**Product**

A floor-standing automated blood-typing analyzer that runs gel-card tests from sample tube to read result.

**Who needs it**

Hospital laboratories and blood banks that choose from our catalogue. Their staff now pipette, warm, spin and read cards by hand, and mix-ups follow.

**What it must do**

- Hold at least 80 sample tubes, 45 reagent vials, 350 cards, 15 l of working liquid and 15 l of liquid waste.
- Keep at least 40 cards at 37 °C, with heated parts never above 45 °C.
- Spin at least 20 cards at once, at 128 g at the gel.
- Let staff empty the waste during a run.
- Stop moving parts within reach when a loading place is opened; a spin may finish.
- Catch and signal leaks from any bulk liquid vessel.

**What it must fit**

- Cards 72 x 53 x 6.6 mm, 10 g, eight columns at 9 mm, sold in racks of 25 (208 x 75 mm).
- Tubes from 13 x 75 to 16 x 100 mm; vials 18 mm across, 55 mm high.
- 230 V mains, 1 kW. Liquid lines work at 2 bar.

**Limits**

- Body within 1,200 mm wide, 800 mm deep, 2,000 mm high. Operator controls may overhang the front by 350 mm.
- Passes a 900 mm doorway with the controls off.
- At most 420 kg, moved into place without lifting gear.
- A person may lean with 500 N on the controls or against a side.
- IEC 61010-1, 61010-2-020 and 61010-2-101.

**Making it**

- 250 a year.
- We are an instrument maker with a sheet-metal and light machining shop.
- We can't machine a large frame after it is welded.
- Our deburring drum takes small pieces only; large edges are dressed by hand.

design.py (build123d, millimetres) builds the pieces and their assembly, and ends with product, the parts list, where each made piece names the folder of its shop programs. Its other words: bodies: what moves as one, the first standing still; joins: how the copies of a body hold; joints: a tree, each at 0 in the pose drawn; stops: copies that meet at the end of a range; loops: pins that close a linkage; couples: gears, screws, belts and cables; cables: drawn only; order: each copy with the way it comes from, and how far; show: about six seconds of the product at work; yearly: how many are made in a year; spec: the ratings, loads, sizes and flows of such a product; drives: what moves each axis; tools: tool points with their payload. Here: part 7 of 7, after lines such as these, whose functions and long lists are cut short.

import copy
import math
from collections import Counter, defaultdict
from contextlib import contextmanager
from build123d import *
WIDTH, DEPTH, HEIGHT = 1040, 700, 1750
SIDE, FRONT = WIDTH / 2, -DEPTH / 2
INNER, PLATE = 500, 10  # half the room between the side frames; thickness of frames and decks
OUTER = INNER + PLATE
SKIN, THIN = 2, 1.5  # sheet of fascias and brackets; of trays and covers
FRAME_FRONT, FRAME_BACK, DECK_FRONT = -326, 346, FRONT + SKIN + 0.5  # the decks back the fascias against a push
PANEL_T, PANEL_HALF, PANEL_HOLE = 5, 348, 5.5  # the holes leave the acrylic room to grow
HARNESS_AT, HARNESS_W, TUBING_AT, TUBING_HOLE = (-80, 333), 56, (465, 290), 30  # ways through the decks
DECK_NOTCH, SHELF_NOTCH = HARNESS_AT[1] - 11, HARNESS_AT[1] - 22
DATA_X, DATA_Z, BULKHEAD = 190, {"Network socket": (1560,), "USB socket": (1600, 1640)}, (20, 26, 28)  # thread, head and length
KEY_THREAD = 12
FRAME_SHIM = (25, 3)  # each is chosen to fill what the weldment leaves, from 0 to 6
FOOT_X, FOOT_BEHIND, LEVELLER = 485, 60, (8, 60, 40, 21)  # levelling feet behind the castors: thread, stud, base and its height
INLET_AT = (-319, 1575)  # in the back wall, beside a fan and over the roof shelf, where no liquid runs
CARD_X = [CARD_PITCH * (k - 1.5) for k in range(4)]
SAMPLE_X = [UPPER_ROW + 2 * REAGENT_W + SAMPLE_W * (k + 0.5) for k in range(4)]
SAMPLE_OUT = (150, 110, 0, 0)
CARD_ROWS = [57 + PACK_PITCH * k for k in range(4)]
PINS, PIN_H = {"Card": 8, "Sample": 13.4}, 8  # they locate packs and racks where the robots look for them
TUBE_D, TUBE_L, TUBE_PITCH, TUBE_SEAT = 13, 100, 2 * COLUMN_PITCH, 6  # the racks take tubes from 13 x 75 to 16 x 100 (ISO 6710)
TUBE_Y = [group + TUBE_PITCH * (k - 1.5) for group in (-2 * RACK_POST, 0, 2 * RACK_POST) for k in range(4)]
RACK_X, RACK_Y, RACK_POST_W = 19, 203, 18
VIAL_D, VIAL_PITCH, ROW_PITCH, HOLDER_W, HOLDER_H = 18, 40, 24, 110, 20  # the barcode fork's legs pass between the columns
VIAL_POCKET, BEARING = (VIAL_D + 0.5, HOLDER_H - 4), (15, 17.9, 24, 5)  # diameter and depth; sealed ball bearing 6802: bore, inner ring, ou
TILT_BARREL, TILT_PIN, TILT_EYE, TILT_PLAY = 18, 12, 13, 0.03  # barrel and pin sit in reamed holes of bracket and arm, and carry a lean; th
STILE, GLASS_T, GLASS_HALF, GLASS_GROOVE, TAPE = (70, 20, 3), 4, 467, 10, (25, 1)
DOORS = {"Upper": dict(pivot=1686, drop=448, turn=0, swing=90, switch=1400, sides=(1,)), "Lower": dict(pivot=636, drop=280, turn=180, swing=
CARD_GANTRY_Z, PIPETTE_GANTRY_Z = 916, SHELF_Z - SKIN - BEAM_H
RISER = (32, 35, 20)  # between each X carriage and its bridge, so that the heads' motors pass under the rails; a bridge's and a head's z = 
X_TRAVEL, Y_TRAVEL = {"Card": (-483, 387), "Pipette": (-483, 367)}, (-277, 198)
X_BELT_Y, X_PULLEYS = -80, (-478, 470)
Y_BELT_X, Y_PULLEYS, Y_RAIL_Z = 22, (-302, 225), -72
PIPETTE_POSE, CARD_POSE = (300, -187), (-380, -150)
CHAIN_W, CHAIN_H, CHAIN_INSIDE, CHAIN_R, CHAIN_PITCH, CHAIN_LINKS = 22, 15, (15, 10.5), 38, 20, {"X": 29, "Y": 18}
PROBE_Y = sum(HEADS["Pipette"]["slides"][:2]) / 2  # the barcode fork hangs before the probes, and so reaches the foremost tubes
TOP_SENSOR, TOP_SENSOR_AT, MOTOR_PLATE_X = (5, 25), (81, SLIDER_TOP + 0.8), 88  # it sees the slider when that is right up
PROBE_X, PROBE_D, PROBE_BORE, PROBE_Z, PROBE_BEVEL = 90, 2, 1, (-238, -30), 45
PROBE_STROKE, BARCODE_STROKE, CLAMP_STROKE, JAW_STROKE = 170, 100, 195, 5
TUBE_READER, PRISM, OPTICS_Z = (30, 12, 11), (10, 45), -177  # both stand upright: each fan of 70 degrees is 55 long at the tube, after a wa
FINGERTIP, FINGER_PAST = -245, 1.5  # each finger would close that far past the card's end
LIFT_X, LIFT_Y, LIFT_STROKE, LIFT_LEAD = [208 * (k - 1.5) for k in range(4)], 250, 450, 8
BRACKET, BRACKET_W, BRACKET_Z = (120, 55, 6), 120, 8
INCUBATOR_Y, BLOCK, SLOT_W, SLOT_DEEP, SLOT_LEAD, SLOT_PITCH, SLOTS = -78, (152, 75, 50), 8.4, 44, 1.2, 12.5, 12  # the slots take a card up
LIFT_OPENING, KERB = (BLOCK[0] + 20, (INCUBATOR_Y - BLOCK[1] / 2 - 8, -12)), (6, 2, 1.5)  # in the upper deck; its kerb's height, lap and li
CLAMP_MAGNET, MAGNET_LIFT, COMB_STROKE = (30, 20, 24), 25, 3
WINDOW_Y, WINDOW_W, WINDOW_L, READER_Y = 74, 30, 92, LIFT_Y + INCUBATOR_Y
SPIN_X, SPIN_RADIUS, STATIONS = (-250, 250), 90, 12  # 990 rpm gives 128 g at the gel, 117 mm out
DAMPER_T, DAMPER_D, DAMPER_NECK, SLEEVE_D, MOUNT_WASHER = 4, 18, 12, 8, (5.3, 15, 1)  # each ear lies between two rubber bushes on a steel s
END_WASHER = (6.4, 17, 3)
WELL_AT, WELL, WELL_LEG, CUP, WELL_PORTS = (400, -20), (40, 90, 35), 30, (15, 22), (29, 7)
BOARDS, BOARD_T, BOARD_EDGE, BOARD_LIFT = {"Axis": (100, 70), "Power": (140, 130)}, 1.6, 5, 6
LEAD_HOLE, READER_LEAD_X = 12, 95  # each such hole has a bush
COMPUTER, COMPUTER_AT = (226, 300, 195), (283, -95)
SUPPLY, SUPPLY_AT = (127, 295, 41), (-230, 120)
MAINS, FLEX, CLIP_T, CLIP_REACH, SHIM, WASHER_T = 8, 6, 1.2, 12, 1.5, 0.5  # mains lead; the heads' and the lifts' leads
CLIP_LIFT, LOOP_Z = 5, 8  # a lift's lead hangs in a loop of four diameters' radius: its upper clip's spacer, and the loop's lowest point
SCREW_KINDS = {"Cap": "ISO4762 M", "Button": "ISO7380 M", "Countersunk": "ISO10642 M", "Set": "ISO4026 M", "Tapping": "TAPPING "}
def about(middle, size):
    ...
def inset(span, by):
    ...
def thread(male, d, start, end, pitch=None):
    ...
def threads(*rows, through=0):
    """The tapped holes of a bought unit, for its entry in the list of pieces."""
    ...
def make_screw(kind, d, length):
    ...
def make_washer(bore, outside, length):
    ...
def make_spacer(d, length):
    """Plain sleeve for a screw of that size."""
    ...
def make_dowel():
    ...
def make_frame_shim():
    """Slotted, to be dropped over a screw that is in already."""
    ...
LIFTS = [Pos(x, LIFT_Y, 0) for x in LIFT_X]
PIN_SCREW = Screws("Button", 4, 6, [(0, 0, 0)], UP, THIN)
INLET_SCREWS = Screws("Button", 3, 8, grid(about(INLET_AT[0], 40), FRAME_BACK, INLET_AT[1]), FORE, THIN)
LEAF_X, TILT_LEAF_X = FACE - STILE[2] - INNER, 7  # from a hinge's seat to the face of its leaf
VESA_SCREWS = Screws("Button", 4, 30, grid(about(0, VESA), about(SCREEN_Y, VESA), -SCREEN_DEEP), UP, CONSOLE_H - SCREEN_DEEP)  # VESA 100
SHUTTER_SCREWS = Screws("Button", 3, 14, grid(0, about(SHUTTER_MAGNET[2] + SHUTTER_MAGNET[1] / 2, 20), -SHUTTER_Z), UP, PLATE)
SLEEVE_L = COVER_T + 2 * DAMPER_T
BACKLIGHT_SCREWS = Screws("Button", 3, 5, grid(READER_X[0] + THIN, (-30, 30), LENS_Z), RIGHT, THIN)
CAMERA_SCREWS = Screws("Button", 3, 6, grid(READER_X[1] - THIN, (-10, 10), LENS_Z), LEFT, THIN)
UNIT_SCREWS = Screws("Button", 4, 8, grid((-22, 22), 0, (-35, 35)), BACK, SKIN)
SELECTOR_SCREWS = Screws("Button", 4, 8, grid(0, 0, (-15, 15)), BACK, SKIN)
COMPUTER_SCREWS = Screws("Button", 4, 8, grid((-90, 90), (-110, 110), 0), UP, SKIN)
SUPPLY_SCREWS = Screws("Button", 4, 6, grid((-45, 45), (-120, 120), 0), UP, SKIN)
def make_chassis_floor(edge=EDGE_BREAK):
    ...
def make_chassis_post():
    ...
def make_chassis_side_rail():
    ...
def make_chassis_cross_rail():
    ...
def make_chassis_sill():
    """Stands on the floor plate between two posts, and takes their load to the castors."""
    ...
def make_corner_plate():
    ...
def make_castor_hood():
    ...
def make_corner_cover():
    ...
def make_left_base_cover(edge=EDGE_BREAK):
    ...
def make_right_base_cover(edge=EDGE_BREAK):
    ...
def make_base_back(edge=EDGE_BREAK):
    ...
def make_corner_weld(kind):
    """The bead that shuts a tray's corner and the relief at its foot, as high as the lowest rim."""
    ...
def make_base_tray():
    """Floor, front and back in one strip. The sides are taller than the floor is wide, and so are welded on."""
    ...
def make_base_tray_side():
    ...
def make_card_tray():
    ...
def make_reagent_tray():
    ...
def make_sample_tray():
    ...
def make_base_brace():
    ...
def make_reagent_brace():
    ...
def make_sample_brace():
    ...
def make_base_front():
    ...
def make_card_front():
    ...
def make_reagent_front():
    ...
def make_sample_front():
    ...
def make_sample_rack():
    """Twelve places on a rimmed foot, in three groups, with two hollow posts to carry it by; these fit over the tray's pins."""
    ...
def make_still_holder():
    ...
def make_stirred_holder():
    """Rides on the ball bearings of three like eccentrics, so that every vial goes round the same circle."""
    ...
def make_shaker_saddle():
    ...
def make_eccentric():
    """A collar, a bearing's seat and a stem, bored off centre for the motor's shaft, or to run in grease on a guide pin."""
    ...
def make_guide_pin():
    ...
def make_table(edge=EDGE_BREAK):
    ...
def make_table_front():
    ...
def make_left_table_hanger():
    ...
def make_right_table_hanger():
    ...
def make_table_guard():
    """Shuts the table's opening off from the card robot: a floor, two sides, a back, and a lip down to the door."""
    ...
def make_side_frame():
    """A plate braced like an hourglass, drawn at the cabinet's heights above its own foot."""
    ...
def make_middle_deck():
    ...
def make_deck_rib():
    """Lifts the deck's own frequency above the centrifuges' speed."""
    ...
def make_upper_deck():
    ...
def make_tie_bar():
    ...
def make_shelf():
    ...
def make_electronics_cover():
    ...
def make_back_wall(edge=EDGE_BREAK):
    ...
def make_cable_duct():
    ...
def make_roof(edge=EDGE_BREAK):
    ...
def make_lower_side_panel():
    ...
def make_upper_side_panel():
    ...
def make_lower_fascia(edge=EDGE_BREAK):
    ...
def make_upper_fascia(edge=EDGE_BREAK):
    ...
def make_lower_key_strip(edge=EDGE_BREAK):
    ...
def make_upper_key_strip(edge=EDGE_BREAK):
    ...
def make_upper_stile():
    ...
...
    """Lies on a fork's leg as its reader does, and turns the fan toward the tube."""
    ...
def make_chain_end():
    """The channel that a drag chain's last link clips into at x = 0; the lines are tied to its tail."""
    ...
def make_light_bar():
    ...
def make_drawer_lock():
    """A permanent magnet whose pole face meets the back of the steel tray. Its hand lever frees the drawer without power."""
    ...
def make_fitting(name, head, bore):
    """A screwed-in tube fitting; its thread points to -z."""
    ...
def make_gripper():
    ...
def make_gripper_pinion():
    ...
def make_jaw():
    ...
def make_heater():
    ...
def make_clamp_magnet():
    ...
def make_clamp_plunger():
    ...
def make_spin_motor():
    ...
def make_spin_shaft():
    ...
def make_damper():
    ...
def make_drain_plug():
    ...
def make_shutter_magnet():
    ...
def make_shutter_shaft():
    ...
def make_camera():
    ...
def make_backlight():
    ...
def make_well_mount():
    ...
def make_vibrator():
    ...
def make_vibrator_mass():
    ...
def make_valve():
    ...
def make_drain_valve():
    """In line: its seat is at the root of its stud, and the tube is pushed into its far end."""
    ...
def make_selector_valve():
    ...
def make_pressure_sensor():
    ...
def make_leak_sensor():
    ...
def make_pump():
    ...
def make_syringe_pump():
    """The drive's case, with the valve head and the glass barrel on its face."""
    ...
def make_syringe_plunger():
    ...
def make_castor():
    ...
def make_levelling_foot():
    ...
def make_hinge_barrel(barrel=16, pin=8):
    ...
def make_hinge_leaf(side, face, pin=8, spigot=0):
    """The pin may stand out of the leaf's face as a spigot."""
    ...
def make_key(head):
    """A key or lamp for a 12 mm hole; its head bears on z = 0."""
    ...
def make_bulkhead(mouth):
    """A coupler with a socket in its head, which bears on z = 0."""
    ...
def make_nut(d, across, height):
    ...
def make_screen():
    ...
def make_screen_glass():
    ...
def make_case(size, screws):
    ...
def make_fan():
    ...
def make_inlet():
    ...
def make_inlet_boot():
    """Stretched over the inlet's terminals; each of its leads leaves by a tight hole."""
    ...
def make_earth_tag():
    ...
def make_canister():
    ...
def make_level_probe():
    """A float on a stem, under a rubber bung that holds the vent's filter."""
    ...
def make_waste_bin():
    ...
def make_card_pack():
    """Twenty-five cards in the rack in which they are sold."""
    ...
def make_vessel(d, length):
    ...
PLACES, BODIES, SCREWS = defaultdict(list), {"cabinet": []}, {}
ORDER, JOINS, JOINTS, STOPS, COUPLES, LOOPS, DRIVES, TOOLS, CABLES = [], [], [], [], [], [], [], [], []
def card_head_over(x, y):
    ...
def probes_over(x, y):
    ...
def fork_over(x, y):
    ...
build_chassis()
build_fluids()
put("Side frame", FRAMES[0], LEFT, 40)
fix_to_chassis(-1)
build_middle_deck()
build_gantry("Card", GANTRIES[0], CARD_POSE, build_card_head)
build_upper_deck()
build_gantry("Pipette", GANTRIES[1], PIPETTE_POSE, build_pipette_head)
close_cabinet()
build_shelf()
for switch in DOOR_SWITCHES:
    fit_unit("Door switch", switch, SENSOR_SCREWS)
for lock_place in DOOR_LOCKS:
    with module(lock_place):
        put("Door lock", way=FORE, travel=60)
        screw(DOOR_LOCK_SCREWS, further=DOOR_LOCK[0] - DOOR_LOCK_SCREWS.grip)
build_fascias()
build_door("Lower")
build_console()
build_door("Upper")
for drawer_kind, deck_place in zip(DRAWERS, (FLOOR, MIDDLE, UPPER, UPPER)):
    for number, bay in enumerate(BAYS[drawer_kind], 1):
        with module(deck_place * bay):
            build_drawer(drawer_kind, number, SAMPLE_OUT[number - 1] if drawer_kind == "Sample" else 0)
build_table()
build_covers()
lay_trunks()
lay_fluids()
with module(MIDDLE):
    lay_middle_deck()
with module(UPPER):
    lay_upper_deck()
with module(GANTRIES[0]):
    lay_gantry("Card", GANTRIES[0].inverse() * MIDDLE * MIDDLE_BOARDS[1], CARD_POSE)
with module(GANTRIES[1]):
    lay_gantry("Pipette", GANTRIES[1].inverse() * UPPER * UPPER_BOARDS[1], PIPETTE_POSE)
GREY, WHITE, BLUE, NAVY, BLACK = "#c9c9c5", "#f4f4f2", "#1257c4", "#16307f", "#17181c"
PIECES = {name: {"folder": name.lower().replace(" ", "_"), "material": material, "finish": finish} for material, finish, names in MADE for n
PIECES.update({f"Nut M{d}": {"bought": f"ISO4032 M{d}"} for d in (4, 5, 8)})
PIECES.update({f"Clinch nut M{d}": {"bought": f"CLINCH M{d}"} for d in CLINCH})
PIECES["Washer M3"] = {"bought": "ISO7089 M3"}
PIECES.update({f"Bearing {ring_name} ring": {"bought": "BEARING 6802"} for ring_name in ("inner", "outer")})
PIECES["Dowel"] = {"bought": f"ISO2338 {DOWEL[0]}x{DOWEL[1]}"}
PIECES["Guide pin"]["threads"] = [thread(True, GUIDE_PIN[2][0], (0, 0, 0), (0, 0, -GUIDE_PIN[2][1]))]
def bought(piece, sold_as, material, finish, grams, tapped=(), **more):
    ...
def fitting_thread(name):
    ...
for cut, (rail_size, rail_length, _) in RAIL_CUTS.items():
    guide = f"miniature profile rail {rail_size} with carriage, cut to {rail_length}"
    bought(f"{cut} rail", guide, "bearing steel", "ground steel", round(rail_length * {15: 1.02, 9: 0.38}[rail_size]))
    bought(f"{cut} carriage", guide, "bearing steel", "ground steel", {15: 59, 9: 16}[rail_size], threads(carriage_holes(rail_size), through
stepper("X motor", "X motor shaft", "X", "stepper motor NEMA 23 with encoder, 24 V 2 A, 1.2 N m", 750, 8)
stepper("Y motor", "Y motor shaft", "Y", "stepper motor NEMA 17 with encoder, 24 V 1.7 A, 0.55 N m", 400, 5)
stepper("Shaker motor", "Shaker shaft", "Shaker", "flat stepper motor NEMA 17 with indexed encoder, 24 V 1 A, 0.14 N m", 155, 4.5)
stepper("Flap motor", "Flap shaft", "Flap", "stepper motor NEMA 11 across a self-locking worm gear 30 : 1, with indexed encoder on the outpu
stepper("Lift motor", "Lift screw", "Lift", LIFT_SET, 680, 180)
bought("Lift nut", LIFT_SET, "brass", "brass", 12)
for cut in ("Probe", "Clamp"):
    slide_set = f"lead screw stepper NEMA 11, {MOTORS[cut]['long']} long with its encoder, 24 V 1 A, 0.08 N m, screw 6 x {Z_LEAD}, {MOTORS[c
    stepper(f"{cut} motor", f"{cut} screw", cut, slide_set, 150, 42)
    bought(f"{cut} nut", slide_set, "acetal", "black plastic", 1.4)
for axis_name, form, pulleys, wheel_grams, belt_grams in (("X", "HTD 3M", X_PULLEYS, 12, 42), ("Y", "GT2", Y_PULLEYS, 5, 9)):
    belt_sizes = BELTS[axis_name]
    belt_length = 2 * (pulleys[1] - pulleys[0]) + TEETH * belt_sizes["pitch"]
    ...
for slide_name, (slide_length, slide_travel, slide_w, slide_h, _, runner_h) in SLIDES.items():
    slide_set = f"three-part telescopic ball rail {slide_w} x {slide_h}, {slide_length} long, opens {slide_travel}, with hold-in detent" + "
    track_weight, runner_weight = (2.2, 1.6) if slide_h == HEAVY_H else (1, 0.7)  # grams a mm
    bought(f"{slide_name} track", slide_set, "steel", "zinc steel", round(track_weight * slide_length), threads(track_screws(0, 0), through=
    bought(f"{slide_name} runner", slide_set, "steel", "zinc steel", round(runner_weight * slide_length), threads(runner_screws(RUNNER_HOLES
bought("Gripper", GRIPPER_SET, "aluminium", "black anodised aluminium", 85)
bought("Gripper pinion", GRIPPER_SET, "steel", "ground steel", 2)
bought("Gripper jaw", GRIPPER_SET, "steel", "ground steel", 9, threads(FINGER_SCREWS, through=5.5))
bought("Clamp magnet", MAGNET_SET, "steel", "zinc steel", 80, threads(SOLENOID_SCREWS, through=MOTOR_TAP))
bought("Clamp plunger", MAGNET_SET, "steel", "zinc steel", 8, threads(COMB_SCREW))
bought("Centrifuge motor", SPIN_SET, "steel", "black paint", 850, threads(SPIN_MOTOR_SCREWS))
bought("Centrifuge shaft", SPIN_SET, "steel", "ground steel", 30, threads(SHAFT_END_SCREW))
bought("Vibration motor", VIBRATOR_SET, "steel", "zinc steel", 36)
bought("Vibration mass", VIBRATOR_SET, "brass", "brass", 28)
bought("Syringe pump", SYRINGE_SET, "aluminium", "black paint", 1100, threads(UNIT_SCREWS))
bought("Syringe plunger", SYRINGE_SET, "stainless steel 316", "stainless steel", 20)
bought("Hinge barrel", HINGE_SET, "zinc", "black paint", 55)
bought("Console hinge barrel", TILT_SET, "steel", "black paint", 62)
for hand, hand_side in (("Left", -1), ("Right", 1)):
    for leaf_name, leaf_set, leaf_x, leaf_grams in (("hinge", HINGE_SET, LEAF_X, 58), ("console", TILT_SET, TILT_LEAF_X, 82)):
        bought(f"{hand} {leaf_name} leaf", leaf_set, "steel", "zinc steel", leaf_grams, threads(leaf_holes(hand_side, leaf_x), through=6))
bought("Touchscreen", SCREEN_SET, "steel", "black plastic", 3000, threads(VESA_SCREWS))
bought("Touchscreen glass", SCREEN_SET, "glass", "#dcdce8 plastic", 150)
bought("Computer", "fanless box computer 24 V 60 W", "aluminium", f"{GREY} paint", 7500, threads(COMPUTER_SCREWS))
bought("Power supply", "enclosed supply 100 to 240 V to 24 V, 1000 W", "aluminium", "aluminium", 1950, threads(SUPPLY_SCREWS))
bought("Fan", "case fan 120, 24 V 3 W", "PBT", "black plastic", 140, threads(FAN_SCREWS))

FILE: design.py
bought("Mains inlet", "filtered IEC C14 inlet with switch and fuse, 250 V 10 A", "PA6", "black plastic", 90, threads(INLET_SCREWS.within(Pos(INLET_AT[0], FRAME_BACK, INLET_AT[1])), through=7))
bought("Inlet boot", "insulating splash boot for an IEC inlet with switch", "silicone rubber", "black rubber", 12)
bought("Earth tag", "crimped earth lug M4", "copper", "tin", 1.2)
bought("Castor", "low twin-wheel machine castor 44, 150 kg", "steel", f"{NAVY} plastic", 310)
bought("Levelling foot", "levelling foot M8 x 60, base 40, 200 kg", "steel and PA6", "black plastic", 39, [thread(True, LEVELLER[0], (0, 0, 0), (0, 0, LEVELLER[1]))])
bought("Rail buffer", "rubber end stop with a steel core for a rail of 15", "steel and rubber", "black rubber", 3)
bought("Long rail buffer", "rubber end stop 30 long with a steel core for a rail of 15", "steel and rubber", "black rubber", 7)
bought("Lead screw bush", "flanged plain bush 8 x 10 x 10", "bronze", "bronze", 3)
bought("Cable bush", "ribbed cable bush 12 x 6", "rubber", "black rubber", 0.4)
bought("Deck bush", "ribbed cable bush 12 x 10", "rubber", "black rubber", 0.6)
bought("Tubing bush", "ribbed cable bush 30 x 10", "rubber", "black rubber", 1.6)
bought("Deck edge trim", "self-adhesive edge trim for plate of 10", "rubber", "black rubber", 2.5)
bought("Shelf edge trim", "self-adhesive edge trim for sheet of 2", "rubber", "black rubber", 1.5)
bought("Cable clip", "nylon P-clip 8 mm, 10 wide, M4", "PA6", "black plastic", 0.75)
bought("Lead clip", "nylon P-clip 6 mm, 10 wide, M4", "PA6", "black plastic", 0.65)
bought("Chain end", f"end bracket with tie comb for a drag chain {CHAIN_INSIDE[0]} x {CHAIN_INSIDE[1]} inside, pitch {CHAIN_PITCH}, radius {CHAIN_R}", "PA6", "black plastic", 3.5)
for pin_kind, pin_grams in zip(PINS, (2.3, 7.5)):
    bought(f"{pin_kind} locating pin", f"locating pin {PINS[pin_kind]} x {PIN_H}, tapped M4", "stainless steel 303", "stainless steel", pin_grams, threads(PIN_SCREW))
for door_name, tape_grams in zip(DOORS, (9, 6)):
    bought(f"{door_name} glazing tape", f"double-sided acrylic foam tape {TAPE[0]} x {TAPE[1]}, cut to length", "foam", "black rubber", tape_grams)
bought("Door magnet", "coded magnet for the safety switch", "PBT", "red plastic", 4)
LOCK_SET = "permanent-magnet guard lock 350 N with its plate and a monitoring contact, holds without power, released by 24 V 5 W or by a hex key in its back"
bought("Door lock", LOCK_SET, "steel", "red plastic", 140)
bought("Door lock plate", LOCK_SET, "steel", "zinc steel", 24)
bought("Home sensor", "flat inductive sensor 24 V, range 4 on mild steel", "PBT", "black plastic", 5)
bought("Top sensor", "inductive sensor M5 x 0.5, 25 long, 24 V, range 1.5", "stainless steel 303", "stainless steel", 3, [thread(True, TOP_SENSOR[0], (0, 0, 0), (0, 0, TOP_SENSOR[1]), 0.5)])
bought("Sensor nut", "thin nut M5 x 0.5", "brass", "nickel", 0.5, [thread(False, TOP_SENSOR[0], (0, 0, 0), (0, 0, 2.5), 0.5)])
bought("Level sensor", "capacitive liquid level detector for two probes, 24 V 0.3 W", "PC", "black plastic", 10)
bought("Clot sensor", "flow-through pressure sensor, -1 to 4 bar, for tubing of 3.2, 24 V, 0 to 10 V", "PEEK", "black plastic", 10)
bought("Leak sensor", "optical leak sensor 24 V with an adhesive foot", "PC", "black plastic", 8)
bought("Corner weld", "TIG bead of filler rod ER70S, 30 long", "steel", f"{GREY} paint", 1.1)
bought("Lift kerb", f"self-adhesive edge trim for plate of 10, with an upstand of {KERB[0]}, joined to a ring", "EPDM rubber", "black rubber", 24)

bought("Probe seal", "spring-loaded lip seal 2 x 4.5 x 2.5, pressed in", "FKM rubber", "black rubber", 0.06)
bought("Door switch", "flat non-contact safety switch 24 V", "PBT", "red plastic", 5)
bought("Barcode reader", "barcode scan engine 5 V 0.5 W", "PC", "black plastic", 12)
bought("Laser sensor", "laser distance sensor 24 V 0.5 W, 0 to 10 V", "PC", "black plastic", 12)
bought("Mirror", "mirror prism 10 x 10 x 18", "glass", "chrome", 2.3)
bought("Tube reader", "line scan engine, fan of 70 degrees, focused at 40, 5 V 0.5 W", "PC", "black plastic", 8)
bought("Fork prism", f"mirror prism {PRISM[0]} x {PRISM[0]} x {PRISM[1]}", "glass", "chrome", 5.6)
bought("Light bar", "blue LED bar 780 long, 24 V 6 W", "aluminium", "#2a6bff plastic", 110)
bought("Drawer lock", "permanent holding magnet 200 N with an ejector pin of 20 N, two safety contacts and a signal contact, released by a pulse of 24 V 4 W or by its hand lever", "steel", "zinc steel", 110)
bought("Heater", "heating plate 24 V 20 W with a 10k sensor against the block, thermostat and thermal fuse", "aluminium", "#b5482e plastic", 35)
bought("Damping washer", "collared vibration bush 8 x 18 x 4, neck 12, 50 Shore A", "rubber", "black rubber", 1.2)  # drawn as its sleeve squeezes it, by a tenth
bought("Damper sleeve", "plain spacer 5.2 x 8 x 14", "steel", "zinc steel", 3.2)
bought("Large washer", "large or penny washer ISO7093 M5, 15 x 1, zinc steel", "steel", "zinc steel", 1.2)
bought("Drain plug", "blind grommet for a hole of 10", "EPDM rubber", "black rubber", 0.8)
SHUTTER_SET = "rotary solenoid actuator, 90 degrees, with return spring, 24 V 5 W, 0.02 N m"
bought("Shutter magnet", SHUTTER_SET, "steel", "zinc steel", 95, threads(SHUTTER_SCREWS, through=MOTOR_TAP))
bought("Shutter shaft", SHUTTER_SET, "steel", "ground steel", 6)
bought("Camera", "camera 5 megapixels with lens, 5 V 2 W", "aluminium", "black anodised aluminium", 130, threads(CAMERA_SCREWS))
bought("Backlight", "LED backlight 80 x 50, 24 V 2 W", "aluminium", "white plastic", 55, threads(BACKLIGHT_SCREWS))
bought("Well mount", "soft rubber mount 15 x 30 M4, stud and tapped hole", "rubber", "black rubber", 11, [thread(True, 4, (0, 0, 0), (0, 0, -PLATE)), thread(False, 4, (0, 0, WELL_LEG), (0, 0, WELL_LEG - 7))])
bought("Valve", "flanged media valve with FKM seals, 24 V 3 W", "PEEK", "black plastic", 55)  # the fifth is a proportional one in the same case
bought("Drain valve", "2/2 media valve with FKM seals, shut without power, stud M5, push-in port for tubing of 4, 24 V 2 W", "PEEK", "black plastic", 22, fitting_thread("Tube"))
bought("Selector valve", "3/2 media valve with FKM seals and push-in ports for tubing of 4, 24 V 3 W", "PEEK", "black plastic", 120, threads(SELECTOR_SCREWS))
bought("Diaphragm pump", "diaphragm pump for liquids with a relief valve of 3 bar and push-in ports for tubing of 4, 24 V 12 W, 1 l/min", "PP", "black plastic", 380, threads(UNIT_SCREWS))
bought("Waste pump", "diaphragm pump for liquid and air with push-in ports for tubing of 4, 24 V 20 W, 10 l/min", "PP", "black plastic", 420, threads(UNIT_SCREWS))
bought("Pressure sensor", "pressure transmitter 4 bar, M8, 24 V, 0 to 10 V", "stainless steel 316", "stainless steel", 50, fitting_thread("Feed"))
for fitting_name, fitting_kind, fitting_grams in (("Tube", "finger-tight tube fitting M5 for tubing of 3.2", 0.7), ("Feed", "finger-tight tube fitting M8 for tubing of 4", 2.3),
                                                  ("Probe", "insulating compression fitting M4 for a tube of 2", 0.9)):
    bought(f"{fitting_name} fitting", fitting_kind, "PEEK", "#d8c9a4 plastic", fitting_grams, fitting_thread(fitting_name))  # sealed with PTFE tape
for key_piece, key_kind, key_finish in (("Drawer key", "flat key 12 mm, 24 V", "#8f9499 plastic"), ("Power key", "flat latching stop key 12 mm, 24 V", "black plastic"), ("Status lamp", "LED lamp 12 mm, 24 V 0.5 W", "#8dffb0 plastic")):
    bought(key_piece, key_kind, "PC", key_finish, 5, [thread(True, KEY_THREAD, (0, 0, 0), (0, 0, -16))])
bought("Key nut", "thin nut M12 x 1", "brass", "nickel", 1.2, [thread(False, KEY_THREAD, (0, 0, 0), (0, 0, -2.5))])
for socket_piece, socket_kind in zip(DATA_Z, ("RJ45", "USB A")):
    bought(socket_piece, f"bulkhead coupler {socket_kind}, M20 x 1.5", "PA6", "black plastic", 14, [thread(True, BULKHEAD[0], (0, 0, 0), (0, 0, -BULKHEAD[2]), 1.5)])
bought("Socket nut", "thin nut M20 x 1.5", "PA6", "black plastic", 1.1, [thread(False, BULKHEAD[0], (0, 0, 0), (0, 0, 5), 1.5)])
bought("Board spacer", "plain spacer 3.2 x 6 x 6", "aluminium", "aluminium", 0.3)
bought("Magnet spacer", "plain spacer 3.2 x 6 x 25", "aluminium", "aluminium", 1.4)
bought("Circlip", "shaft circlip DIN 471 14 x 1, groove 13.4 x 1.1", "spring steel", "blackened spring steel", 0.65, flexible=True)
bought("Shim", "plain spacer 3.2 x 6 x 1.5", "aluminium", "aluminium", 0.08)
bought("Frame shim", f"slotted alignment shim {FRAME_SHIM[0]} x {FRAME_SHIM[0]}, slot 6, from a set of 0.1 to 3", "stainless steel 304", "stainless steel", 12.5)
bought("Heavy washer", "heavy washer DIN7349 M6, 17 x 3", "mild steel", "zinc steel", 4.6)
bought("Clip spacer", "plain spacer 4.2 x 8 x 5", "aluminium", "aluminium", 0.5)
bought("Panel spacer", "plain spacer 4.2 x 8 x 5", "aluminium", "aluminium", 0.5)
bought("Screen spacer", "plain spacer 4.2 x 8 x 20", "aluminium", "aluminium", 2)
bought("Canister", "canister 10 l with quick coupling", "HDPE", "white plastic", 550)
bought("Level probe", "float level probe 255 long with filtered vent, in a bung of 20, 24 V, 0 to 10 V", "PP and EPDM rubber", "black plastic", 28)
bought("Waste bin", "waste bin 10 l", "PP", "yellow plastic", 470)
bought("Card pack", "rack of 25 gel cards", "PP", "#c4d6f4 plastic", 330, prop=True)
bought("Sample tube", "blood tube 13 x 100", "PET", "#f3d2b0 plastic", 5, prop=True)
bought("Reagent vial", "reagent vial 10 ml", "glass", "#a8322a plastic", 8, prop=True)
PIECES.update({piece: {"bought": f"{SCREW_KINDS[kind]}{d}x{length}"} for piece, (kind, d, length) in SCREWS.items() if kind in SCREW_KINDS})


def placed(piece, shape=None):
    """Every copy of a piece; a screw's shape follows from its name."""
    shape = shape or make_screw(*SCREWS[piece])
    return [place * shape for place in PLACES[piece]]


if __name__ == "__main__":
    assembly = Compound(children=[
        *placed("Chassis floor", make_chassis_floor()),  # Chassis floor
        *placed("Chassis post", make_chassis_post()),  # Chassis post
        *placed("Chassis side rail", make_chassis_side_rail()),  # Chassis side rail
        *placed("Chassis cross rail", make_chassis_cross_rail()),  # Chassis cross rail
        *placed("Corner plate", make_corner_plate()),  # Corner plate
        *placed("Chassis sill", make_chassis_sill()),  # Chassis sill
        *placed("Castor hood", make_castor_hood()),  # Castor hood
        *placed("Castor", make_castor()),  # Castor
        *placed("Levelling foot", make_levelling_foot()),  # Levelling foot
        *placed("Nut M8", make_nut(8, 13, 6.8)),  # Nut M8
        *placed("Corner cover", make_corner_cover()),  # Corner cover
        *placed("Earth tag", make_earth_tag()),  # Earth tag
        *placed("Heavy slide track", make_track("Heavy slide")),  # Heavy slide track
        *placed("Long slide track", make_track("Long slide")),  # Long slide track
        *placed("Shim", make_spacer(3, SHIM)),  # Shim
        *placed("Home sensor", make_sensor()),  # Home sensor
        *placed("Cable clip", make_cable_clip(MAINS)),  # Cable clip
        *placed("Lead clip", make_cable_clip(FLEX)),  # Lead clip
        *placed("Fluid panel", make_fluid_panel()),  # Fluid panel
        *placed("Clinch nut M3", make_clinch_nut(3)),  # Clinch nut M3
        *placed("Manifold", make_manifold()),  # Manifold
        *placed("Valve", make_valve()),  # Valve
        *placed("Tube fitting", make_fitting("Tube", 7, 2)),  # Tube fitting
        *placed("Feed fitting", make_fitting("Feed", 12, 3)),  # Feed fitting
        *placed("Pressure sensor", make_pressure_sensor()),  # Pressure sensor
        *placed("Diaphragm pump", make_pump()),  # Diaphragm pump
        *placed("Waste pump", make_pump()),  # Waste pump
        *placed("Clot sensor", make_scanner(window=False)),  # Clot sensor
        *placed("Syringe pump", make_syringe_pump()),  # Syringe pump
        *placed("Syringe plunger", make_syringe_plunger()),  # Syringe plunger
        *placed("Selector valve", make_selector_valve()),  # Selector valve
        *placed("Board spacer", make_spacer(3, BOARD_LIFT)),  # Board spacer
        *placed("Axis board", make_axis_board()),  # Axis board
        *placed("Drip tray", make_drip_tray()),  # Drip tray
        *placed("Leak sensor", make_leak_sensor()),  # Leak sensor
        *placed("Side frame", make_side_frame()),  # Side frame
        *placed("Frame shim", make_frame_shim()),  # Frame shim
        *placed("Dowel", make_dowel()),  # Dowel
        *placed("Middle deck", make_middle_deck()),  # Middle deck
        *placed("Deck rib", make_deck_rib()),  # Deck rib
        *placed("Deck edge trim", make_edge_trim(DECK_NOTCH, PLATE)),  # Deck edge trim
        *placed("Tubing bush", make_cable_bush(TUBING_HOLE, PLATE)),  # Tubing bush
        *placed("Deck bush", make_cable_bush(LEAD_HOLE, PLATE)),  # Deck bush
        *placed("Slide track", make_track("Slide")),  # Slide track
        *placed("Drawer lock", make_drawer_lock()),  # Drawer lock
        *placed("Reader housing", make_reader_housing()),  # Reader housing
        *placed("Cable bush", make_cable_bush(LEAD_HOLE, BRACKET[2])),  # Cable bush
        *placed("Card seat", make_card_seat()),  # Card seat
        *placed("Backlight", make_backlight()),  # Backlight
        *placed("Camera", make_camera()),  # Camera
        *placed("Chute", make_chute()),  # Chute
        *placed("Chute cheek", make_chute_cheek()),  # Chute cheek
        *placed("Waste flap", make_waste_flap()),  # Waste flap
        *placed("Flap motor", make_motor("Flap")),  # Flap motor
        *placed("Flap shaft", make_shaft("Flap")),  # Flap shaft
        *placed("Centrifuge cover", make_centrifuge_cover()),  # Centrifuge cover
        *placed("Centrifuge motor", make_spin_motor()),  # Centrifuge motor
        *placed("Centrifuge shaft", make_spin_shaft()),  # Centrifuge shaft
        *placed("Rotor hub", make_rotor_hub()),  # Rotor hub
        *placed("Rotor", make_rotor()),  # Rotor
        *placed("Card holder", make_card_holder()),  # Card holder
        *placed("Rotor keeper", make_rotor_keeper()),  # Rotor keeper
        *placed("Heavy washer", make_washer(*END_WASHER)),  # Heavy washer
        *placed("Centrifuge bowl", make_centrifuge_bowl()),  # Centrifuge bowl
        *placed("Damping washer", make_damper()),  # Damping washer
        *placed("Damper sleeve", make_washer(5.2, SLEEVE_D, SLEEVE_L)),  # Damper sleeve
        *placed("Large washer", make_washer(*MOUNT_WASHER)),  # Large washer
        *placed("Drain plug", make_drain_plug()),  # Drain plug
        *placed("Shutter", make_shutter()),  # Shutter
        *placed("Shutter magnet", make_shutter_magnet()),  # Shutter magnet
        *placed("Shutter shaft", make_shutter_shaft()),  # Shutter shaft
        *placed("Lift motor", make_motor("Lift")),  # Lift motor
        *placed("Lift screw", make_shaft("Lift", flat=False)),  # Lift screw
        *placed("Lift column", make_lift_column()),  # Lift column
        *placed("Lift rail", make_rail("Lift")),  # Lift rail
        *placed("Lift bracket", make_lift_bracket()),  # Lift bracket
        *placed("Sensor flag", make_sensor_flag()),  # Sensor flag
        *placed("Lift carriage", make_carriage(15)),  # Lift carriage
        *placed("Incubator jacket", make_incubator_jacket()),  # Incubator jacket
        *placed("Heater", make_heater()),  # Heater
        *placed("Incubator block", make_incubator_block()),  # Incubator block
        *placed("Magnet spacer", make_spacer(3, MAGNET_LIFT)),  # Magnet spacer
        *placed("Clamp magnet", make_clamp_magnet()),  # Clamp magnet
        *placed("Clamp plunger", make_clamp_plunger()),  # Clamp plunger
        *placed("Lift nut", make_lift_nut()),  # Lift nut
        *placed("Card comb", make_card_comb()),  # Card comb
        *placed("Cross beam", make_cross_beam()),  # Cross beam
        *placed("Motor end plate", make_motor_end_plate()),  # Motor end plate
        *placed("Idler end plate", make_idler_end_plate()),  # Idler end plate
        *placed("Chain trough", make_chain_trough()),  # Chain trough
        *placed("Chain end", make_chain_end()),  # Chain end
        *placed("Riser", make_riser()),  # Riser
        *placed("Chain post", make_chain_post()),  # Chain post
        *placed("Y trough", make_y_trough()),  # Y trough
        *placed("Chain carrier", make_chain_carrier()),  # Chain carrier
        *placed("Board plate", make_board_plate()),  # Board plate
        *placed("X rail", make_rail("X")),  # X rail
        *placed("X carriage", make_carriage(15)),  # X carriage
        *placed("Bridge", make_bridge()),  # Bridge
        *placed("Belt post", make_belt_post()),  # Belt post
        *placed("X belt clamp", make_belt_clamp("X")),  # X belt clamp
        *placed("Y motor", make_motor("Y")),  # Y motor
        *placed("Y motor shaft", make_shaft("Y")),  # Y motor shaft
        *placed("Y pulley", make_pulley("Y")),  # Y pulley
        *placed("Y idler stud", make_idler_stud("Y")),  # Y idler stud
        *placed("Y idler", make_idler("Y")),  # Y idler
        *placed("Nut M5", make_nut(5, 8, 4.7)),  # Nut M5
        *placed("Y belt", make_belt("Y", Y_PULLEYS[1] - Y_PULLEYS[0])),  # Y belt
        *placed("Y rail", make_rail("Y")),  # Y rail
        *placed("Y carriage", make_carriage(15)),  # Y carriage
        *placed("Card head plate", make_card_head_plate()),  # Card head plate
        *placed("Card motor plate", make_card_motor_plate()),  # Card motor plate
        *placed("Y belt clamp", make_belt_clamp("Y")),  # Y belt clamp
        *placed("Laser sensor", make_scanner()),  # Laser sensor
        *placed("Top sensor", make_top_sensor()),  # Top sensor
        *placed("Sensor nut", make_nut(TOP_SENSOR[0], 7, 2.5)),  # Sensor nut
        *placed("Barcode reader", make_scanner()),  # Barcode reader
        *placed("Mirror", make_mirror()),  # Mirror
        *placed("Clamp rail", make_rail("Clamp")),  # Clamp rail
        *placed("Clamp motor", make_motor("Clamp")),  # Clamp motor
        *placed("Clamp screw", make_shaft("Clamp", flat=False)),  # Clamp screw
        *placed("Clamp carriage", make_carriage(9)),  # Clamp carriage
        *placed("Slider", make_slider()),  # Slider
        *placed("Clamp arm", make_clamp_arm()),  # Clamp arm
        *placed("Washer M3", make_washer(3.2, 7, WASHER_T)),  # Washer M3
        *placed("Clamp nut", make_slide_nut()),  # Clamp nut
        *placed("Gripper jaw", make_jaw()),  # Gripper jaw
        *placed("Gripper", make_gripper()),  # Gripper
        *placed("Gripper pinion", make_gripper_pinion()),  # Gripper pinion
        *placed("Finger", make_finger()),  # Finger
        *placed("Rail buffer", make_rail_buffer(3)),  # Rail buffer
        *placed("Long rail buffer", make_rail_buffer(3 + X_TRAVEL["Card"][1] - X_TRAVEL["Pipette"][1])),  # Long rail buffer
        *placed("X motor", make_motor("X")),  # X motor
        *placed("X motor shaft", make_shaft("X")),  # X motor shaft
        *placed("X pulley", make_pulley("X")),  # X pulley
        *placed("X idler stud", make_idler_stud("X")),  # X idler stud
        *placed("X idler", make_idler("X")),  # X idler
        *placed("X belt", make_belt("X", X_PULLEYS[1] - X_PULLEYS[0])),  # X belt
        *placed("Upper deck", make_upper_deck()),  # Upper deck
        *placed("Lift kerb", make_lift_kerb()),  # Lift kerb
        *placed("Board hood", make_board_hood()),  # Board hood
        *placed("Well basin", make_well_basin()),  # Well basin
        *placed("Left table hanger", make_left_table_hanger()),  # Left table hanger
        *placed("Right table hanger", make_right_table_hanger()),  # Right table hanger
        *placed("Table guard", make_table_guard()),  # Table guard
        *placed("Clip spacer", make_spacer(4, CLIP_LIFT)),  # Clip spacer
        *placed("Light bar", make_light_bar()),  # Light bar
        *placed("Well mount", make_well_mount()),  # Well mount
        *placed("Dilution well", make_dilution_well()),  # Dilution well
        *placed("Drain valve", make_drain_valve()),  # Drain valve
        *placed("Vibration motor", make_vibrator()),  # Vibration motor
        *placed("Vibration mass", make_vibrator_mass()),  # Vibration mass
        *placed("Lead screw bush", make_bush()),  # Lead screw bush
        *placed("Pipette head plate", make_pipette_head_plate()),  # Pipette head plate
        *placed("Pipette motor plate", make_pipette_motor_plate()),  # Pipette motor plate
        *placed("Probe rail", make_rail("Probe")),  # Probe rail
        *placed("Probe motor", make_motor("Probe")),  # Probe motor
        *placed("Probe screw", make_shaft("Probe", flat=False)),  # Probe screw
        *placed("Probe carriage", make_carriage(9)),  # Probe carriage
        *placed("Probe nut", make_slide_nut()),  # Probe nut
        *placed("Barcode slider", make_barcode_slider()),  # Barcode slider
        *placed("Front slider", make_front_slider()),  # Front slider
        *placed("Tube reader", make_tube_reader()),  # Tube reader
        *placed("Fork prism", make_fork_prism()),  # Fork prism
        *placed("Fork leg", make_fork_leg()),  # Fork leg
        *placed("Head foot", make_head_foot()),  # Head foot
        *placed("Wash block", make_wash_block()),  # Wash block
        *placed("Probe seal", make_probe_seal()),  # Probe seal
        *placed("Level sensor", make_scanner(window=False)),  # Level sensor
        *placed("Probe fitting", make_fitting("Probe", 9, PROBE_D)),  # Probe fitting
        *placed("Probe", make_probe()),  # Probe
        *placed("Head cover", make_head_cover()),  # Head cover
        *placed("Shelf", make_shelf()),  # Shelf
        *placed("Clinch nut M4", make_clinch_nut(4)),  # Clinch nut M4
        *placed("Shelf edge trim", make_edge_trim(SHELF_NOTCH, SKIN)),  # Shelf edge trim
        *placed("Power supply", make_case(SUPPLY, SUPPLY_SCREWS)),  # Power supply
        *placed("Power board", make_power_board()),  # Power board
        *placed("Computer", make_case(COMPUTER, COMPUTER_SCREWS)),  # Computer
        *placed("Electronics cover", make_electronics_cover()),  # Electronics cover
        *placed("Tie bar", make_tie_bar()),  # Tie bar
        *placed("Door switch", make_sensor()),  # Door switch
        *placed("Lower fascia", make_lower_fascia()),  # Lower fascia
        *placed("Lower key strip", make_lower_key_strip()),  # Lower key strip
        *placed("Drawer key", make_key(14)),  # Drawer key
        *placed("Key nut", make_nut(KEY_THREAD, 14, -2.5)),  # Key nut
        *placed("Upper fascia", make_upper_fascia()),  # Upper fascia
        *placed("Upper key strip", make_upper_key_strip()),  # Upper key strip
        *placed("Power key", make_key(18)),  # Power key
        *placed("Lower window", make_lower_window()),  # Lower window
        *placed("Lower glazing tape", make_glazing_tape("Lower")),  # Lower glazing tape
        *placed("Lower stile", make_lower_stile()),  # Lower stile
        *placed("Door rail", make_door_rail()),  # Door rail
        *placed("Door pull", make_door_pull()),  # Door pull
        *placed("Door lock", make_door_lock()),  # Door lock
        *placed("Door lock plate", make_lock_plate()),  # Door lock plate
        *placed("Door magnet", make_door_magnet()),  # Door magnet
        *placed("Hinge barrel", make_hinge_barrel()),  # Hinge barrel
        *placed("Left hinge leaf", make_hinge_leaf(-1, LEAF_X)),  # Left hinge leaf
        *placed("Right hinge leaf", make_hinge_leaf(1, LEAF_X)),  # Right hinge leaf
        *placed("Console bracket", make_console_bracket()),  # Console bracket
        *placed("Console hinge barrel", make_hinge_barrel(TILT_BARREL - TILT_PLAY, TILT_PIN)),  # Console hinge barrel
        *placed("Left console leaf", make_hinge_leaf(-1, TILT_LEAF_X, TILT_PIN - TILT_PLAY, PLATE)),  # Left console leaf
        *placed("Right console leaf", make_hinge_leaf(1, TILT_LEAF_X, TILT_PIN - TILT_PLAY, PLATE)),  # Right console leaf
        *placed("Console arm", make_console_arm()),  # Console arm
        *placed("Console shell", make_console_shell()),  # Console shell
        *placed("Touchscreen", make_screen()),  # Touchscreen
        *placed("Touchscreen glass", make_screen_glass()),  # Touchscreen glass
        *placed("Screen spacer", make_spacer(4, VESA_SCREWS.grip - SKIN)),  # Screen spacer
        *placed("Console bottom", make_console_bottom()),  # Console bottom
        *placed("Console nose", make_console_nose()),  # Console nose
        *placed("Upper window", make_upper_window()),  # Upper window
        *placed("Upper glazing tape", make_glazing_tape("Upper")),  # Upper glazing tape
        *placed("Upper stile", make_upper_stile()),  # Upper stile
        *placed("Door handle", make_door_handle()),  # Door handle
        *placed("Base tray", make_base_tray()),  # Base tray
        *placed("Base tray side", make_base_tray_side()),  # Base tray side
        *placed("Corner weld", make_corner_weld("Sample")),  # Corner weld
        *placed("Base brace", make_base_brace()),  # Base brace
        *placed("Heavy slide runner", make_runner("Heavy slide")),  # Heavy slide runner
        *placed("Long slide runner", make_runner("Long slide")),  # Long slide runner
        *placed("Base front", make_base_front()),  # Base front
        *placed("Canister", make_canister()),  # Canister
        *placed("Level probe", make_level_probe()),  # Level probe
        *placed("Waste bin", make_waste_bin()),  # Waste bin
        *placed("Card tray", make_card_tray()),  # Card tray
        *placed("Card locating pin", make_locating_pin("Card")),  # Card locating pin
        *placed("Slide runner", make_runner("Slide")),  # Slide runner
        *placed("Card front", make_card_front()),  # Card front
        *placed("Card pack", make_card_pack()),  # Card pack
        *placed("Reagent tray", make_reagent_tray()),  # Reagent tray
        *placed("Reagent brace", make_reagent_brace()),  # Reagent brace
        *placed("Reagent front", make_reagent_front()),  # Reagent front
        *placed("Shaker saddle", make_shaker_saddle()),  # Shaker saddle
        *placed("Shaker motor", make_motor("Shaker")),  # Shaker motor
        *placed("Shaker shaft", make_shaft("Shaker")),  # Shaker shaft
        *placed("Eccentric", make_eccentric()),  # Eccentric
        *placed("Bearing inner ring", make_washer(*BEARING[:2], BEARING[3])),  # Bearing inner ring
        *placed("Bearing outer ring", make_outer_ring()),  # Bearing outer ring
        *placed("Guide pin", make_guide_pin()),  # Guide pin
        *placed("Circlip", make_circlip()),  # Circlip
        *placed("Nut M4", make_nut(4, 7, 3.2)),  # Nut M4
        *placed("Still holder", make_still_holder()),  # Still holder
        *placed("Reagent vial", make_vessel(VIAL_D, 55)),  # Reagent vial
        *placed("Stirred holder", make_stirred_holder()),  # Stirred holder
        *placed("Sample tray", make_sample_tray()),  # Sample tray
        *placed("Sample brace", make_sample_brace()),  # Sample brace
        *placed("Sample locating pin", make_locating_pin("Sample")),  # Sample locating pin
        *placed("Sample front", make_sample_front()),  # Sample front

        *placed("Sample rack", make_sample_rack()),  # Sample rack
        *placed("Sample tube", make_vessel(TUBE_D, TUBE_L)),  # Sample tube
        *placed("Table", make_table()),  # Table
        *placed("Table front", make_table_front()),  # Table front
        *placed("Back wall", make_back_wall()),  # Back wall
        *placed("Cable duct", make_cable_duct()),  # Cable duct
        *placed("Fan", make_fan()),  # Fan
        *placed("Network socket", make_bulkhead((11.8, 8.4))),  # Network socket
        *placed("USB socket", make_bulkhead((12.5, 5.1))),  # USB socket
        *placed("Socket nut", make_nut(BULKHEAD[0], 24, 5)),  # Socket nut
        *placed("Base back", make_base_back()),  # Base back
        *placed("Mains inlet", make_inlet()),  # Mains inlet
        *placed("Inlet boot", make_inlet_boot()),  # Inlet boot
        *placed("Roof", make_roof()),  # Roof
        *placed("Status lamp", make_key(26)),  # Status lamp
        *placed("Left base cover", make_left_base_cover()),  # Left base cover
        *placed("Panel spacer", make_spacer(4, SIDE - OUTER - PANEL_T)),  # Panel spacer
        *placed("Lower side panel", make_lower_side_panel()),  # Lower side panel
        *placed("Upper side panel", make_upper_side_panel()),  # Upper side panel
        *placed("Right base cover", make_right_base_cover()),  # Right base cover
        *placed("Button screw M2.5x5"),  # Button screw M2.5x5
        *placed("Button screw M2.5x8"),  # Button screw M2.5x8
        *placed("Button screw M3x10"),  # Button screw M3x10
        *placed("Button screw M3x12"),  # Button screw M3x12
        *placed("Button screw M3x14"),  # Button screw M3x14
        *placed("Button screw M3x16"),  # Button screw M3x16
        *placed("Button screw M3x20"),  # Button screw M3x20
        *placed("Button screw M3x35"),  # Button screw M3x35
        *placed("Button screw M3x5"),  # Button screw M3x5
        *placed("Button screw M3x6"),  # Button screw M3x6
        *placed("Button screw M3x8"),  # Button screw M3x8
        *placed("Button screw M4x10"),  # Button screw M4x10
        *placed("Button screw M4x12"),  # Button screw M4x12
        *placed("Button screw M4x14"),  # Button screw M4x14
        *placed("Button screw M4x16"),  # Button screw M4x16
        *placed("Button screw M4x20"),  # Button screw M4x20
        *placed("Button screw M4x30"),  # Button screw M4x30
        *placed("Button screw M4x6"),  # Button screw M4x6
        *placed("Button screw M4x8"),  # Button screw M4x8
        *placed("Button screw M5x12"),  # Button screw M5x12
        *placed("Button screw M5x20"),  # Button screw M5x20
        *placed("Button screw M5x8"),  # Button screw M5x8
        *placed("Button screw M6x12"),  # Button screw M6x12
        *placed("Button screw M6x20"),  # Button screw M6x20
        *placed("Cap screw M3x10"),  # Cap screw M3x10
        *placed("Cap screw M3x12"),  # Cap screw M3x12
        *placed("Cap screw M3x30"),  # Cap screw M3x30
        *placed("Cap screw M3x6"),  # Cap screw M3x6
        *placed("Cap screw M3x8"),  # Cap screw M3x8
        *placed("Cap screw M4x12"),  # Cap screw M4x12
        *placed("Cap screw M4x40"),  # Cap screw M4x40
        *placed("Cap screw M4x6"),  # Cap screw M4x6
        *placed("Cap screw M5x10"),  # Cap screw M5x10
        *placed("Cap screw M5x20"),  # Cap screw M5x20
        *placed("Cap screw M5x25"),  # Cap screw M5x25
        *placed("Cap screw M5x50"),  # Cap screw M5x50
        *placed("Countersunk screw M3x12"),  # Countersunk screw M3x12
        *placed("Countersunk screw M3x16"),  # Countersunk screw M3x16
        *placed("Countersunk screw M3x6"),  # Countersunk screw M3x6
        *placed("Countersunk screw M3x8"),  # Countersunk screw M3x8
        *placed("Set screw M3x5"),  # Set screw M3x5
        *placed("Set screw M3x8"),  # Set screw M3x8
        *placed("Set screw M4x8"),  # Set screw M4x8
        *placed("Tapping screw 3.5x13"),  # Tapping screw 3.5x13
        *placed("Tapping screw 3.5x16"),  # Tapping screw 3.5x16
    ])

def probes(down, syringes):
    return {"probe 1": down, "probe 2": down, "syringe 1": syringes, "syringe 2": syringes}


def holders(swing):
    return {f"holder {k}.{n}": swing for k in (1, 2) for n in range(1, STATIONS + 1)}


SLOT_AT = LIFT_X[2] + SLOT_X[SLOTS // 2], LIFT_Y + INCUBATOR_Y
RACK_AT = SAMPLE_X[1] + RACK_X, FRAME_FRONT + RACK_Y
GRIP = JAW_STROKE - FINGER_PAST
SHOW = [
    {"light": True, "seconds": 0.2},
    {"move": {"sample drawer 1": -SAMPLE_OUT[0], "sample drawer 2": -SAMPLE_OUT[1]}, "seconds": 0.4},
    {"move": {**card_head_over(CARD_X[1], FRAME_FRONT + CARD_ROWS[2]), **fork_over(RACK_AT[0], RACK_AT[1] + TUBE_Y[0])}, "seconds": 0.6},
    {"move": {"card clamp": 70, "barcode carrier": 90, "shaker 1": 360, "shaker 2": 360}, "seconds": 0.4},
    {"move": {"jaw 1": GRIP, **fork_over(RACK_AT[0], RACK_AT[1] + TUBE_Y[3])}, "seconds": 0.3},
    {"move": {"card clamp": 0, "barcode carrier": 0}, "seconds": 0.3},
    {"move": {**card_head_over(*SLOT_AT), **probes_over(RACK_AT[0], RACK_AT[1] + (TUBE_Y[1] + TUBE_Y[2]) / 2)}, "seconds": 0.6},
    {"move": {"card clamp": 60, **probes(110, 25)}, "seconds": 0.4},
    {"move": {"jaw 1": 0, "card clamp": 0, "comb 3": COMB_STROKE, **probes(0, 25)}, "seconds": 0.4},
    {"move": {**card_head_over(SPIN_X[0], WINDOW_Y), **probes_over(*SLOT_AT), "shutter 1": 90}, "seconds": 0.7},
    {"move": {"lift 3": LIFT_STROKE, "lift 4": LIFT_STROKE, "card clamp": 189}, "seconds": 1},
    {"move": {**probes(150, 0), "card clamp": 0}, "seconds": 0.6},
    {"move": {**probes(0, 0), "shutter 1": 0}, "seconds": 0.5},
    {"move": {"lift 3": 0, "lift 4": 0, **probes_over(*WELL_AT), "centrifuge 1": -1080, "centrifuge 2": -1080, **holders(88)}, "seconds": 1},
    {"move": {**probes(92, 0), "dilution shaker": 1440, "centrifuge 1": -1800, "centrifuge 2": -1800}, "seconds": 0.5},
]

PROBE_ENDS = [[[PIPETTE_POSE[0] + PROBE_X, PIPETTE_POSE[1] + y, PIPETTE_GANTRY_Z - RISER[2] + z] for z in inset(PROBE_Z, 2)] for y in about(PROBE_Y, TUBE_PITCH)]

product = {
    "name": "Gel-card blood-typing analyzer",
    "yearly": 250,
    "pieces": PIECES,
    "bodies": BODIES,
    "joins": JOINS,
    "joints": JOINTS,
    "stops": STOPS,
    "loops": LOOPS,
    "couples": COUPLES,
    "drives": DRIVES,
    "tools": TOOLS,
    "cables": CABLES,
    "order": ORDER,
    "show": SHOW,
    "spec": {"size": [WIDTH, None, HEIGHT], "grams": 356000, "volts": 230, "watts": 1000,
             "flows": [{"of": "water", "bar": 2, "in": top, "out": tip, "bore": PROBE_BORE} for tip, top in PROBE_ENDS],
             "hot": dict.fromkeys([f"Heater-{k}" for k in range(1, len(LIFTS) + 1)], 45)},  # their thermostats' limit; the controller holds each block at 37 by its sensor
}
